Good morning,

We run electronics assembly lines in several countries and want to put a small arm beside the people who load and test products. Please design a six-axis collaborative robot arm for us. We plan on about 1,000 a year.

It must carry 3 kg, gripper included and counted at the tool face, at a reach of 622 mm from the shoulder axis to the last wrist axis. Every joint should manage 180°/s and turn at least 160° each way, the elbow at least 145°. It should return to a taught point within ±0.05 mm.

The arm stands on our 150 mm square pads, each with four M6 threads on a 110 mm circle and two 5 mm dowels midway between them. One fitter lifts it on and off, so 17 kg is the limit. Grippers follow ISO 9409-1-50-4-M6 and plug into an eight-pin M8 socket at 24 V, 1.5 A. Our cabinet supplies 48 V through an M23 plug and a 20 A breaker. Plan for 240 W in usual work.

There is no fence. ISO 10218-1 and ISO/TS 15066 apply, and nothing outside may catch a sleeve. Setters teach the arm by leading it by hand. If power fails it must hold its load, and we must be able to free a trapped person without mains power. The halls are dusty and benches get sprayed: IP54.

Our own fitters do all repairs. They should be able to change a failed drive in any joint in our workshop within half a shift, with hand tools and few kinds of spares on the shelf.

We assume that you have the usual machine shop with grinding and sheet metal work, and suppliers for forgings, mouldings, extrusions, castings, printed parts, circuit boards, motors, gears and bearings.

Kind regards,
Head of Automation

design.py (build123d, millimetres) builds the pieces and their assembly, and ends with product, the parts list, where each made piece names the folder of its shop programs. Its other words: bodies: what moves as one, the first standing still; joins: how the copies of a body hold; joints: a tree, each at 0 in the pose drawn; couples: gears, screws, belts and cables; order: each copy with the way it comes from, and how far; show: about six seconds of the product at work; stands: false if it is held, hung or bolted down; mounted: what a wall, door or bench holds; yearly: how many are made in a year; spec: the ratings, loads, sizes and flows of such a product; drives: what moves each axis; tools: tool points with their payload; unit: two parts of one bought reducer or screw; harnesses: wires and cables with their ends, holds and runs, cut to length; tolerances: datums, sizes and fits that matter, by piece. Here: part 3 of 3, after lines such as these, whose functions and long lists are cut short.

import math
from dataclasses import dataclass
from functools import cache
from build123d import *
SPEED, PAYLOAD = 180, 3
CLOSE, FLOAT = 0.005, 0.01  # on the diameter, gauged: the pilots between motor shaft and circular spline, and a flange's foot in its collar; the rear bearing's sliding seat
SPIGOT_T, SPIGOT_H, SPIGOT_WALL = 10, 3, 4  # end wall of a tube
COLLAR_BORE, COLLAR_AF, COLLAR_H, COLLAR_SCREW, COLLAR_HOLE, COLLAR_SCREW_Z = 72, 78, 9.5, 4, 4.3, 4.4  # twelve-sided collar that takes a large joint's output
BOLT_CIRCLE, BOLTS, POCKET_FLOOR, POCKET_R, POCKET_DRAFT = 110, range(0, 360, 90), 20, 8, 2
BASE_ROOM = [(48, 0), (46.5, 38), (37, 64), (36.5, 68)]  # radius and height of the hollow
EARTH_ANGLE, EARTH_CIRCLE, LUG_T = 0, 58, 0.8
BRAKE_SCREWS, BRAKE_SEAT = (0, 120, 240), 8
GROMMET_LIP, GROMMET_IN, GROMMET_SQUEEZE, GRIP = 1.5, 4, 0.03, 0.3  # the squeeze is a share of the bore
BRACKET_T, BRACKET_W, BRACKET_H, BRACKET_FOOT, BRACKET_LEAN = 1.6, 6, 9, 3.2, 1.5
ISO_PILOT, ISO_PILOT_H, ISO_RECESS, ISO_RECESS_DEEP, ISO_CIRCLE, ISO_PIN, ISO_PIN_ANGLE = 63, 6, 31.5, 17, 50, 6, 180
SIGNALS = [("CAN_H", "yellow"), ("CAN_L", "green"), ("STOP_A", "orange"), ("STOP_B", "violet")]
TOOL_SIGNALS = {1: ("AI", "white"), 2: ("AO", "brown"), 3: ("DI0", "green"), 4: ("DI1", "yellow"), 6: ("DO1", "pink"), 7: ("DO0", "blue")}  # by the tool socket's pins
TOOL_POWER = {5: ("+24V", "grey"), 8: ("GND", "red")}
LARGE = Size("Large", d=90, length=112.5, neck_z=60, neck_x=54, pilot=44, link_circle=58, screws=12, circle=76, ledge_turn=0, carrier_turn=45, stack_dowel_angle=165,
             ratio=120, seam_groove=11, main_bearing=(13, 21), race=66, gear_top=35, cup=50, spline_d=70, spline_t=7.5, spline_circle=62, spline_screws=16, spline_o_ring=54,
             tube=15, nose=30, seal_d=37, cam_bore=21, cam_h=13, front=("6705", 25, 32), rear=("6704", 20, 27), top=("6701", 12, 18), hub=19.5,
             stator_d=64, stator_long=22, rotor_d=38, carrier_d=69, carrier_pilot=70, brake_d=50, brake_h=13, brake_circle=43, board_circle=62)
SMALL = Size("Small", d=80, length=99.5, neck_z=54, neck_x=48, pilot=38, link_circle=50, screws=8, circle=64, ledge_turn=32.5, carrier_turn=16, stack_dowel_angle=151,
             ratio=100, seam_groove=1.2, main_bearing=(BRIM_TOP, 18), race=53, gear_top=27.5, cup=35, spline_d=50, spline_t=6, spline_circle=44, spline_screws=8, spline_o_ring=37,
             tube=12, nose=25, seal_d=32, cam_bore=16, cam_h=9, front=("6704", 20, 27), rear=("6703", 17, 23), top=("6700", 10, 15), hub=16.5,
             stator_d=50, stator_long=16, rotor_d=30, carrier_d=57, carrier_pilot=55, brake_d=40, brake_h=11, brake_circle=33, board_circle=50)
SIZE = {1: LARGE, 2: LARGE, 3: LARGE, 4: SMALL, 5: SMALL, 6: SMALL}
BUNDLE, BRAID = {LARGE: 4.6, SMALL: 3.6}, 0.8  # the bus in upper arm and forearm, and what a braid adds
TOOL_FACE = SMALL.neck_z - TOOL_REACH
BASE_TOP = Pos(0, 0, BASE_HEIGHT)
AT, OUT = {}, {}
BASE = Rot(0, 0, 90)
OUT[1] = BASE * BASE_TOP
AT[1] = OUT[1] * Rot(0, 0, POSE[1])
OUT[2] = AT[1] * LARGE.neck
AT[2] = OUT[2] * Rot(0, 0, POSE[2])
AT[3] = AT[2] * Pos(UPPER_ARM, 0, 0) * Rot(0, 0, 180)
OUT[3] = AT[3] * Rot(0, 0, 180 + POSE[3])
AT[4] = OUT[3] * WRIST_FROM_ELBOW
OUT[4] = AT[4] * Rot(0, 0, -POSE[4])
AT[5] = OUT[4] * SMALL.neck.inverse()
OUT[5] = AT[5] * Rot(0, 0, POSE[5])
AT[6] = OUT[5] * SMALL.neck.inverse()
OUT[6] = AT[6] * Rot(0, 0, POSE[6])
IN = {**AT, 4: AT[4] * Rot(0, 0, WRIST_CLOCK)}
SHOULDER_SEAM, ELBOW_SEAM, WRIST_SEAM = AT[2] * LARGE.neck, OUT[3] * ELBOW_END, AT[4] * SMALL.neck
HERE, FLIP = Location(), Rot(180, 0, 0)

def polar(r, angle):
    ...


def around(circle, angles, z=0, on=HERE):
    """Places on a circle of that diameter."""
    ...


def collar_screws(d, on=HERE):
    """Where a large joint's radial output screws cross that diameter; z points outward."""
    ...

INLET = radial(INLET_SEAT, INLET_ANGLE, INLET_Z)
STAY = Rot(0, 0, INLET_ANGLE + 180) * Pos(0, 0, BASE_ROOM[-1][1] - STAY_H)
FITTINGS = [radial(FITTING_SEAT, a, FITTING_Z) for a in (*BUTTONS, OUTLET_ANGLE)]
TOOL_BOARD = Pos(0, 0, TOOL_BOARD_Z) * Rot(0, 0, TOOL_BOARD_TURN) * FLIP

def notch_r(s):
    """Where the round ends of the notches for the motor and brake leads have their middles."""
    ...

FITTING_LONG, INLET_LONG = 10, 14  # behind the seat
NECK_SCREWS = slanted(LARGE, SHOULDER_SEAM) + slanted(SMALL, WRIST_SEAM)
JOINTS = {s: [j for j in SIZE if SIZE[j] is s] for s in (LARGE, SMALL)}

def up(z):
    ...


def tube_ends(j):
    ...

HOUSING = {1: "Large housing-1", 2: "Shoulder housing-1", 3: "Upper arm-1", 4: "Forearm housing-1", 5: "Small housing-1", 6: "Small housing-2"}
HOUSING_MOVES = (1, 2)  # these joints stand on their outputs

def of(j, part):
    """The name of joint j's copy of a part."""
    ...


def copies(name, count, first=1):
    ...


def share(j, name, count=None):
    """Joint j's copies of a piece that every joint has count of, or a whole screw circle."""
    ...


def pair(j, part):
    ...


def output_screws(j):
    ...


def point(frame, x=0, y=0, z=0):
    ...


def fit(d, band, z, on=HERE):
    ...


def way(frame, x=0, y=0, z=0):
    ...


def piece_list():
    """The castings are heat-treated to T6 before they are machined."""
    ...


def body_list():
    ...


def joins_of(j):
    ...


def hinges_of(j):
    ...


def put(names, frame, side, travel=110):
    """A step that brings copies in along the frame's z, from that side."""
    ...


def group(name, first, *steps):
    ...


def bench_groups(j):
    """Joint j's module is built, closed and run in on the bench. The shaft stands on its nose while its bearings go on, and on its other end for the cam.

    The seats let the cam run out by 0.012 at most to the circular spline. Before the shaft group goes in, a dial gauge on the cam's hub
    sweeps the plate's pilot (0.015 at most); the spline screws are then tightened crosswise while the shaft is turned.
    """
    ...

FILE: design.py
def mounted(j):
    """The closed module goes onto the link that its output carries: a large one by radial screws, a small one by screws down its driver holes."""
    screws = [put(output_screws(j), AT[j], 1)]
    if SIZE[j] is LARGE:
        screws = [put(name, place, 1, 15) for name, place in zip(output_screws(j), collar_screws(COLLAR_AF, OUT[j]))]
    return [put(f"Output dowel-{j}", AT[j], 1, 20), put(f"@module {j}", AT[j], 1, 30), *screws]


def ledge_screws(j):
    return put(share(j, "Ledge screw"), AT[j], 1)


def neck_screws(first):
    """Four screws, each driven straight in through an open end of the empty barrel."""
    return [put(name, place, -1) for name, place in zip(copies("Neck screw", 4, first), NECK_SCREWS[first - 1:])]


def order_list():
    order = [built for j in SIZE for built in bench_groups(j)]
    order += [
        group("shoulder", "@housing 2", put("Link dowel-1", SHOULDER_SEAM, 1, 15)),
        group("upper arm", "@housing 3", put("Large grip grommet-1", SHOULDER_SEAM, -1, 15), put("@shoulder", SHOULDER_SEAM, -1, 15), *neck_screws(1)),
        group("forearm tube", "Forearm tube-1", put("Link dowel-2", ELBOW_SEAM, 1, 15)),
        group("wrist housing", "@housing 4", put("Link dowel-3", WRIST_SEAM, 1, 15)),
        group("forearm", "Elbow-1", put("Elbow grip grommet-1", ELBOW_SEAM, -1, 15), put("@forearm tube", ELBOW_SEAM, -1, 15), put(copies("Forearm screw", 4), ELBOW_SEAM, -1, 160),
              put("Elbow grip grommet-2", WRIST_SEAM, -1, 15), put("@wrist housing", WRIST_SEAM, -1, 15), *neck_screws(5), *mounted(3)),
        *(group(f"joint {j}", f"@housing {j + 1}", *mounted(j)) for j in (4, 5)),
        group("joint 6", "Tool body-1", *mounted(6), put("Small grip grommet-1", OUT[6], -1, 40))]
    order += [{"put": ["Base-1"]}, put("Base socket-1", BASE * INLET, 1, 30), put("Earth screw-1", BASE, -1), put("Cable stay-1", BASE, -1), put(copies("Stay screw", 2), BASE, -1),
              *mounted(1), put("Base grip grommet-1", BASE, -1, 40), put("@housing 1", AT[1], 1, 120), ledge_screws(1),
              *mounted(2), put("@upper arm", AT[2], 1, 120), ledge_screws(2), put("@forearm", AT[3], -1, 120), ledge_screws(3)]
    for j in (4, 5, 6):
        order += [put(f"@joint {j}", AT[j], -1), ledge_screws(j)]
    order += [put(names, OUT[6], -1, 40) for names in ("Tool dowel-1", copies("Tool pillar", 4), "Tool board-1", copies("Tool board screw", 4))]
    order += [put(name, OUT[6] * place, 1, 20) for name, place in zip(("Button-1", "Button-2", "Tool socket-1"), FITTINGS)]
    order += [put(names, OUT[6], -1, 30) for names in ("Tool plate-1", copies("Rim screw", 8))]
    for j in SIZE:
        order += [put(names, AT[j], 1, 20) for names in (of(j, "cap gasket"), of(j, "cap"), of(j, "cap ring"), share(j, "Ring screw", 4))]
    return order + [put(names, BASE, -1, 20) for names in ("Base cover-1", copies("Cover screw", 4))]


# ================================================================ Wiring
# Supply: 48 V from the control cabinet, which has a 20 A breaker and the braking resistor; 5 A in usual work.
# At rated torque and speed a large joint takes 7.5 A and a small one 2 A; all six take 29 A, but for 2 s at most, as the travel then ends.
# It passes from board to board in screw terminals, of 32 A as far as J3: through J1 and J2 each pole is two wires of 1 mm2 in one twin ferrule, in the upper arm one AWG14.
# Behind the 8 A time-lag fuse of J3's board the terminals are of 17.5 A, and the wire is AWG18 in the forearm and AWG20 (8.8 A in PTFE) through the wrist.
# Rails of a drive board: 48 V for the bridge; behind a 0.75 A fuse the brake, 12 V, 0.6 A (step-down) for the gate drivers, and 3.3 V, 0.6 A (step-down) for controller, CAN and read heads.
# Lost supply: over 56 V or under 40 V each bridge opens all six switches, and the brake alone stops the joint; the windings are never shorted.
# An open motor gives 52 V at most, so it brakes and charges no further; a suppressor diode takes the windings' stored energy.
# Rails of the tool board: 24 V, 1.5 A for the tool socket; 3.3 V, 0.6 A for its controller.
# Motor: three-phase bridge of its joint's board, terminal J3, 6.7 A (large) or 2 A (small) and twice that for seconds.
# Brake: low-side switch of that board, socket J4, 0.1 A; without power it is shut.
# To free a person, a 48 V rescue battery goes on the base socket, and the button under a joint's cap opens that brake for as long as it is pressed.
# Encoders: both read heads are soldered under that board. Buttons: J5 and J6 of the tool board. Tool socket: its J3 and J4.
# Stop: the cabinet's stop button has the drives slow the arm, then drops STOP_A and STOP_B; either one cuts the brake and the gate drivers' supply in every joint.
# The brake shuts in 20 ms. The gate drivers hold a joint at rest on their capacitor for 45 ms; in one that still moves the bridge opens, so motor and brake never add up.
# Each joint's travel is taken up as twist of loose, finely stranded wires, which are free from the tie on its bracket to the next hold in the neighbouring link.
# The wires are laid so that they lie untwisted in the middle of the travel.
# Length on the axis, twist there and what the thickest wire bears, in degrees a metre: J1 145 mm, 1230 of 1910; J2 104 mm, 1730 of 1910;
# J3 104 mm, 1560 of 2020; J4 and J5 87 mm, 2070 of 2550; J6 81 mm, 2210 of 2550.
BUS_AMPS = {LARGE: 20, SMALL: 7}  # on the way to a joint of each size
LINK_POLE, TWISTING_POLE = {LARGE: ["AWG14"], SMALL: ["AWG18"]}, {LARGE: ["1 mm2", "1 mm2"], SMALL: ["AWG20"]}  # the wires of one pole
PHASE_AMPS = {LARGE: 6.7, SMALL: 2}
FREE = {LARGE: {"tube": 128, "neck": 72, "centre": (24, 22), "beside": (32, 19), "motor": 45, "brake": 42},
        SMALL: {"tube": 110, "neck": 60, "centre": (22, 19), "beside": (28, 19), "motor": 42, "brake": 40}}  # free lengths of wire; pairs are power and signals
FREE_BASE, FREE_EARTH, FREE_ELBOW, FREE_TOOL, FREE_BUTTON, FREE_OUTLET = (55, 42), 55, 92, (22, 23), 42, (38, 38)
UPPER_ARM_SLEEVE, FOREARM_SLEEVE = 175, 136


def closed(j):
    return share(j, "Bracket screw", 4)[-1]


def housed(j):
    return share(j, "Ledge screw")[-1]


def socket(j, ref, **more):
    return {"board": of(j, "drive board"), "ref": ref, **more}


def leads(copy, frame, count, circle):
    """The wires of a socket or button, which leave its back on a circle."""
    return {"on": copy, "by": "lead", "at": point(frame), "out": way(frame, z=-1),
            "pins": {str(k + 1): point(frame, *polar(circle / 2, 360 * k / count)) for k in range(count)}}


def wires(a, b, lines):
    return [[net, f"{a}.{pin}", f"{b}.{pin}", wire, amps] for pin, (net, wire, amps) in enumerate(lines, 1)]


def bus_end(name, power, signals, hold, free, poles=(1, 2)):
    """Behind its last hold the bus forks to a terminal and a signal socket."""
    return {"ends": {f"{name} power": power, f"{name} signals": signals}, "holds": {name: hold},
            "runs": [[name, free[0], f"{name} power"], [name, free[1], f"{name} signals"]],
            "pins": [*(f"{name} power.{k}" for k in poles), *(f"{name} signals.{k + 1}" for k in range(len(SIGNALS)))]}


def on_board(j, side, feeds, after):
    """The end of the bus that is tied to one of joint j's brackets: it comes out of the centre tube, or up beside the board from the neck."""
    s, at, k = SIZE[j], IN[j], ("centre", "beside").index(side)
    x, z = (2 * k - 1) * s.bracket_x, s.board_top + BRACKET_H + BUNDLE[feeds] / 2
    ref, poles = (f"J{1 + k}", (1, 2)) if feeds is s else ("J7", (2, 1))
    power = socket(j, ref, out=way(at, x=x), after=after)
    signals = socket(j, f"J{5 + k}", after=after, keyed="both signal sockets of a board are wired alike, so a swap does no harm")
    tie = {"tie": pair(j, "cable bracket")[k], "at": point(at, x, 0, z), "along": way(at, x=-1), "after": after}
    return bus_end(f"J{j}", power, signals, tie, FREE[s][side], poles)


def grip(copy, place):
    return {"by": copy, "at": point(place, z=(GROMMET_LIP - GROMMET_IN) / 2), "along": way(place, z=-1), "after": copy}


def neck_way(j):
    """From the tie over the board's edge and down beside the encoder cover."""
    s = SIZE[j]
    beside = s.board_d / 2 + 3.7
    return [point(IN[j], beside - 5, 0, s.board_top + BRACKET_H), point(IN[j], beside, 0, s.board_top), point(AT[j], beside, 0, s.neck_z + 12)]


def tube_way(j):
    """From the output flange to the tie."""
    return [point(place) for place in tube_ends(j)[::-1]]


def bus(name, feeds, after, first, last, runs, holds=(), plus="+48V", pole=TWISTING_POLE):
    """One piece of the bus; its ferrules and small plugs pass every bore."""
    lines = [(net, [f"{size} PTFE flex {colour}" for size in pole[feeds]], BUS_AMPS[feeds]) for net, colour in ((plus, "red"), ("GND", "black"))]
    lines += [(net, [f"AWG26 PTFE flex twisted pair {colour}"], 0.05) for net, colour in SIGNALS]
    return {"name": name, "after": after, "ends": first["ends"] | last["ends"], "holds": first["holds"] | last["holds"] | dict(holds), "runs": [*first["runs"], *runs, *last["runs"]],
            "wires": [[net, a, b, wire, amps / len(some)] for (net, some, amps), a, b in zip(lines, first["pins"], last["pins"]) for wire in some]}


def joint_leads(j):
    s, at, after = SIZE[j], IN[j], closed(j)
    phases = [(f"PHASE_{p}", f"AWG18 PTFE {colour}", PHASE_AMPS[s]) for p, colour in zip("WVU", ("grey", "black", "brown"))]
    return [{"name": f"J{j} motor", "after": after,
             "ends": {"motor": {"on": of(j, "stator"), "by": "lead", "at": point(at, 0, s.lead_r, s.stator_z + s.stator_long), "out": way(at, z=1), "row": way(at, x=-1), "pitch": 1.8},
                      "board": socket(j, "J3")},
             "runs": [["motor", FREE[s]["motor"], point(at, 0, notch_r(s), s.board_z), "board"]], "wires": wires("motor", "board", phases)},
            {"name": f"J{j} brake", "after": after,
             "ends": {"brake": {"on": of(j, "brake"), "by": "lead", "at": point(at, 0, -s.brake_d / 2, s.back + BRAKE_SEAT), "out": way(at, y=-1), "row": way(at, x=1), "pitch": 1.2},
                      "board": socket(j, "J4")},
             "runs": [["brake", FREE[s]["brake"], point(at, 0, -notch_r(s), s.board_top), "board"]],
             "wires": wires("brake", "board", [("VAUX", "AWG26 PTFE red", 0.1), ("BRAKE", "AWG26 PTFE blue", 0.1)])}]


def tool_plug(ref, **more):
    return {"board": "Tool board-1", "ref": ref, **more}


def tool_leads():
    """The plugs pass the fittings' threaded holes."""
    backs = [OUT[6] * place * up(-FITTING_LONG) for place in FITTINGS]
    buttons = [{"name": f"Button {k}", "after": f"Button-{k}",
                "ends": {"button": leads(f"Button-{k}", back, 2, 2), "board": tool_plug(f"J{k + 4}", keyed="by the lead's colour")},
                "runs": [["button", FREE_BUTTON, "board"]], "wires": wires("button", "board", [(net, f"AWG26 PTFE {colour}", 0.01), ("GND", "AWG26 PTFE black", 0.01)])}
               for k, (back, net, colour) in enumerate(zip(backs, ("KEY_GUIDE", "KEY_POINT"), ("white", "blue")), 1)]
    plugs = ("power", TOOL_POWER, "AWG26", 1.5), ("signals", TOOL_SIGNALS, "AWG28", 0.4)
    return [*buttons,
            {"name": "Tool socket", "after": "Tool socket-1", "ends": {"socket": leads("Tool socket-1", backs[2], 8, 4), "power": tool_plug("J3"), "signals": tool_plug("J4")},
             "runs": [["socket", free, plug[0]] for free, plug in zip(FREE_OUTLET, plugs)],
             "wires": [[net, f"socket.{pin}", f"{plug}.{k}", f"{size} PTFE {colour}", amps] for plug, lines, size, amps in plugs for k, (pin, (net, colour)) in enumerate(lines.items(), 1)]}]


def harness_list():
    inlet, earth, tip = BASE * INLET * up(-INLET_LONG), around(EARTH_CIRCLE, [EARTH_ANGLE], BASE_ROOM[-1][1], BASE)[0], up(-SPIGOT_H) * FLIP
    seated, elbow_neck = {j: output_screws(j)[-1] for j in SIZE}, AT[3] * LARGE.neck
    centre = {j: on_board(j, "centre", LARGE if j in HOUSING_MOVES else SMALL, seated[j]) for j in SIZE}
    beside = {j: on_board(j, "beside", s, housed(j)) for j, s in SIZE.items()}
    base = {"ends": {"socket": leads("Base socket-1", inlet, 6, 6)}, "holds": {}, "runs": [], "pins": [f"socket.{k + 1}" for k in range(6)]}
    tool = bus_end("tool", tool_plug("J1", out=way(OUT[6] * TOOL_BOARD, x=-1), after="Tool board screw-4"), tool_plug("J2", after="Tool board screw-4"),
                   grip("Small grip grommet-1", tube_ends(6)[1]), FREE_TOOL)
    large, small = FREE[LARGE], FREE[SMALL]
    return [
        {"name": "Earth", "after": "Base socket-1",
         "ends": {"socket": {"on": "Base socket-1", "by": "lead", "at": point(inlet, x=6.5), "out": way(inlet, z=-1)},
                  "base": {"on": "Base-1", "by": "ring M4", "at": point(earth), "out": way(BASE, *polar(1, 240)), "row": way(BASE, z=-1)}},
         "runs": [["socket", FREE_EARTH, "base"]], "wires": [["PE", "socket.1", "base.1", "AWG14 PTFE green-yellow"]]},
        bus("Base bus", LARGE, seated[1], base, centre[1], [["socket", FREE_BASE[0], "grip"], ["grip", FREE_BASE[1] + large["tube"], *tube_way(1), "J1"]],
            {"grip": grip("Base grip grommet-1", BASE * STAY * FLIP)}),
        bus("Shoulder bus", LARGE, housed(1), beside[1], centre[2], [["J1", large["neck"] + large["tube"], *neck_way(1), *tube_way(2), "J2"]]),
        bus("Upper arm bus", LARGE, "@housing 3", beside[2], beside[3],
            [["J2", large["neck"], *neck_way(2), "grip"], {"via": ["grip", UPPER_ARM_SLEEVE, "sleeve end"], "cover": "braid"}, ["sleeve end", large["neck"], *neck_way(3)[::-1], "J3"]],
            {"grip": grip("Large grip grommet-1", SHOULDER_SEAM * tip), "sleeve end": {"at": point(elbow_neck), "along": way(elbow_neck, z=-1)}}, pole=LINK_POLE),
        bus("Forearm bus", SMALL, "Elbow-1", centre[3], beside[4],
            [["J3", large["tube"] + FREE_ELBOW, *tube_way(3)[::-1], point(OUT[3], 12, 0, -36), "elbow grip"], {"via": ["elbow grip", FOREARM_SLEEVE, "wrist grip"], "cover": "braid"},
             ["wrist grip", small["neck"], *neck_way(4)[::-1], "J4"]],
            {"elbow grip": grip("Elbow grip grommet-1", ELBOW_SEAM * tip), "wrist grip": grip("Elbow grip grommet-2", WRIST_SEAM * tip)}, plus="WRIST>+48V", pole=LINK_POLE),
        *(bus(f"Wrist {j - 3} bus", SMALL, seated[j], centre[j], beside[j + 1], [[f"J{j}", small["tube"] + small["neck"], *tube_way(j)[::-1], *neck_way(j + 1)[::-1], f"J{j + 1}"]])
          for j in (4, 5)),
        bus("Tool bus", SMALL, seated[6], centre[6], tool, [["J6", small["tube"], tube_way(6)[1], "tool"]]),
        *(harness for j in SIZE for harness in joint_leads(j)), *tool_leads()]


product = {
    "name": "Six-axis collaborative robot arm, 3 kg",
    "yearly": 1000,
    "pieces": piece_list(),
    "bodies": body_list(),
    # Pressed dowels are a light drive fit, m6 in H7
    "joins": [*(join for j in SIZE for join in joins_of(j)), *([f"Gap pad-{j}", of(j, "encoder cover"), "glue"] for j in JOINTS[LARGE]),
              *([copy, seat, "press"] for copy, seat in {"Link dowel-1": HOUSING[2], "Link dowel-2": "Forearm tube-1", "Link dowel-3": HOUSING[4], "Tool dowel-1": "Tool body-1",
                                                         "Large grip grommet-1": "Upper arm-1", "Elbow grip grommet-1": "Elbow-1", "Elbow grip grommet-2": "Forearm tube-1",
                                                         "Small grip grommet-1": of(6, "output flange")}.items())],
    "joints": [hinge for j in SIZE for hinge in hinges_of(j)],
    "couples": [{"follows": f"J{j} rotor", "drive": f"J{j}", "ratio": s.ratio if j in HOUSING_MOVES else -s.ratio,
                 "between": [of(j, "wave generator"), of(j, "flexspline")], "unit": True} for j, s in SIZE.items()],
    # Less 0.04 N m for the rotor's seals and bearings, at 73% efficiency and less 1.5 N m for seam ring and preloaded output bearing, the large motor gives
    # 0.81 x 120 x 0.73 - 1.5 = 69 N m; its reducer bears 64 on average and 113 in starting and stopping. The small motor gives 16 N m, and its reducer bears 10 and 36.
    # The brakes hold 96 N m (1.7 times J2's worst load) and 35 N m. Stopping the stretched, loaded arm on the brake puts 86 to 108 N m through J2's gear.
    "drives": [{"joint": f"J{j}", "by": [of(j, "stator"), of(j, "rotor")], "rated": 63 if s is LARGE else 10, "peak": 105 if s is LARGE else 35,
                "speed": SPEED, "brake": True} for j, s in SIZE.items()],
    "tools": [{"on": "Tool plate-1", "at": point(OUT[6], z=TOOL_FACE), "payload_kg": PAYLOAD}],
    "tolerances": {**{name: {"features": [fit(COLLAR_BORE, "H6", COLLAR_H - 2, on)]} for name, on in (("Base", BASE_TOP), ("Large housing", LARGE.neck), ("Elbow", HERE))},
                   "Large output flange": {"features": [fit(COLLAR_BORE - CLOSE, "h5", COLLAR_H - 2), fit(LARGE.tube_seat, "H7", 2)]},
                   "Small output flange": {"features": [fit(SMALL.tube_seat, "H7", 2)]}},
    "order": order_list(),
    "harnesses": harness_list(),
    "show": [{"move": {"J1": -50, "J2": -65, "J3": 29, "J4": -14.5}, "seconds": 1.2},
             {"move": {"J2": -87, "J3": 19, "J4": 17.5}, "seconds": 0.7},
             {"move": {"J2": -65, "J3": 29, "J4": -14.5}, "seconds": 0.6},
             {"move": {"J1": 130, "J5": 60, "J6": 120}, "seconds": 1.6},
             {"move": {"J2": -87, "J3": 19, "J4": 17.5, "J5": 0, "J6": 90}, "seconds": 0.8},
             {"move": {f"J{j}": 0 for j in SIZE}, "seconds": 1.4}],
    "stands": False,
    "mounted": ["Base-1"],
    "spec": {"grams": 15000, "volts": 48, "watts": 240, "ip": 54, "mates": [["Tool plate-1", f"PCD {ISO_CIRCLE}"], ["Base-1", f"PCD {BOLT_CIRCLE}"]],
             "loads": [{"on": "Tool plate-1", "newtons": 10 * PAYLOAD, "way": [0, 0, -1], "at": point(OUT[6], z=TOOL_FACE)}]},
}
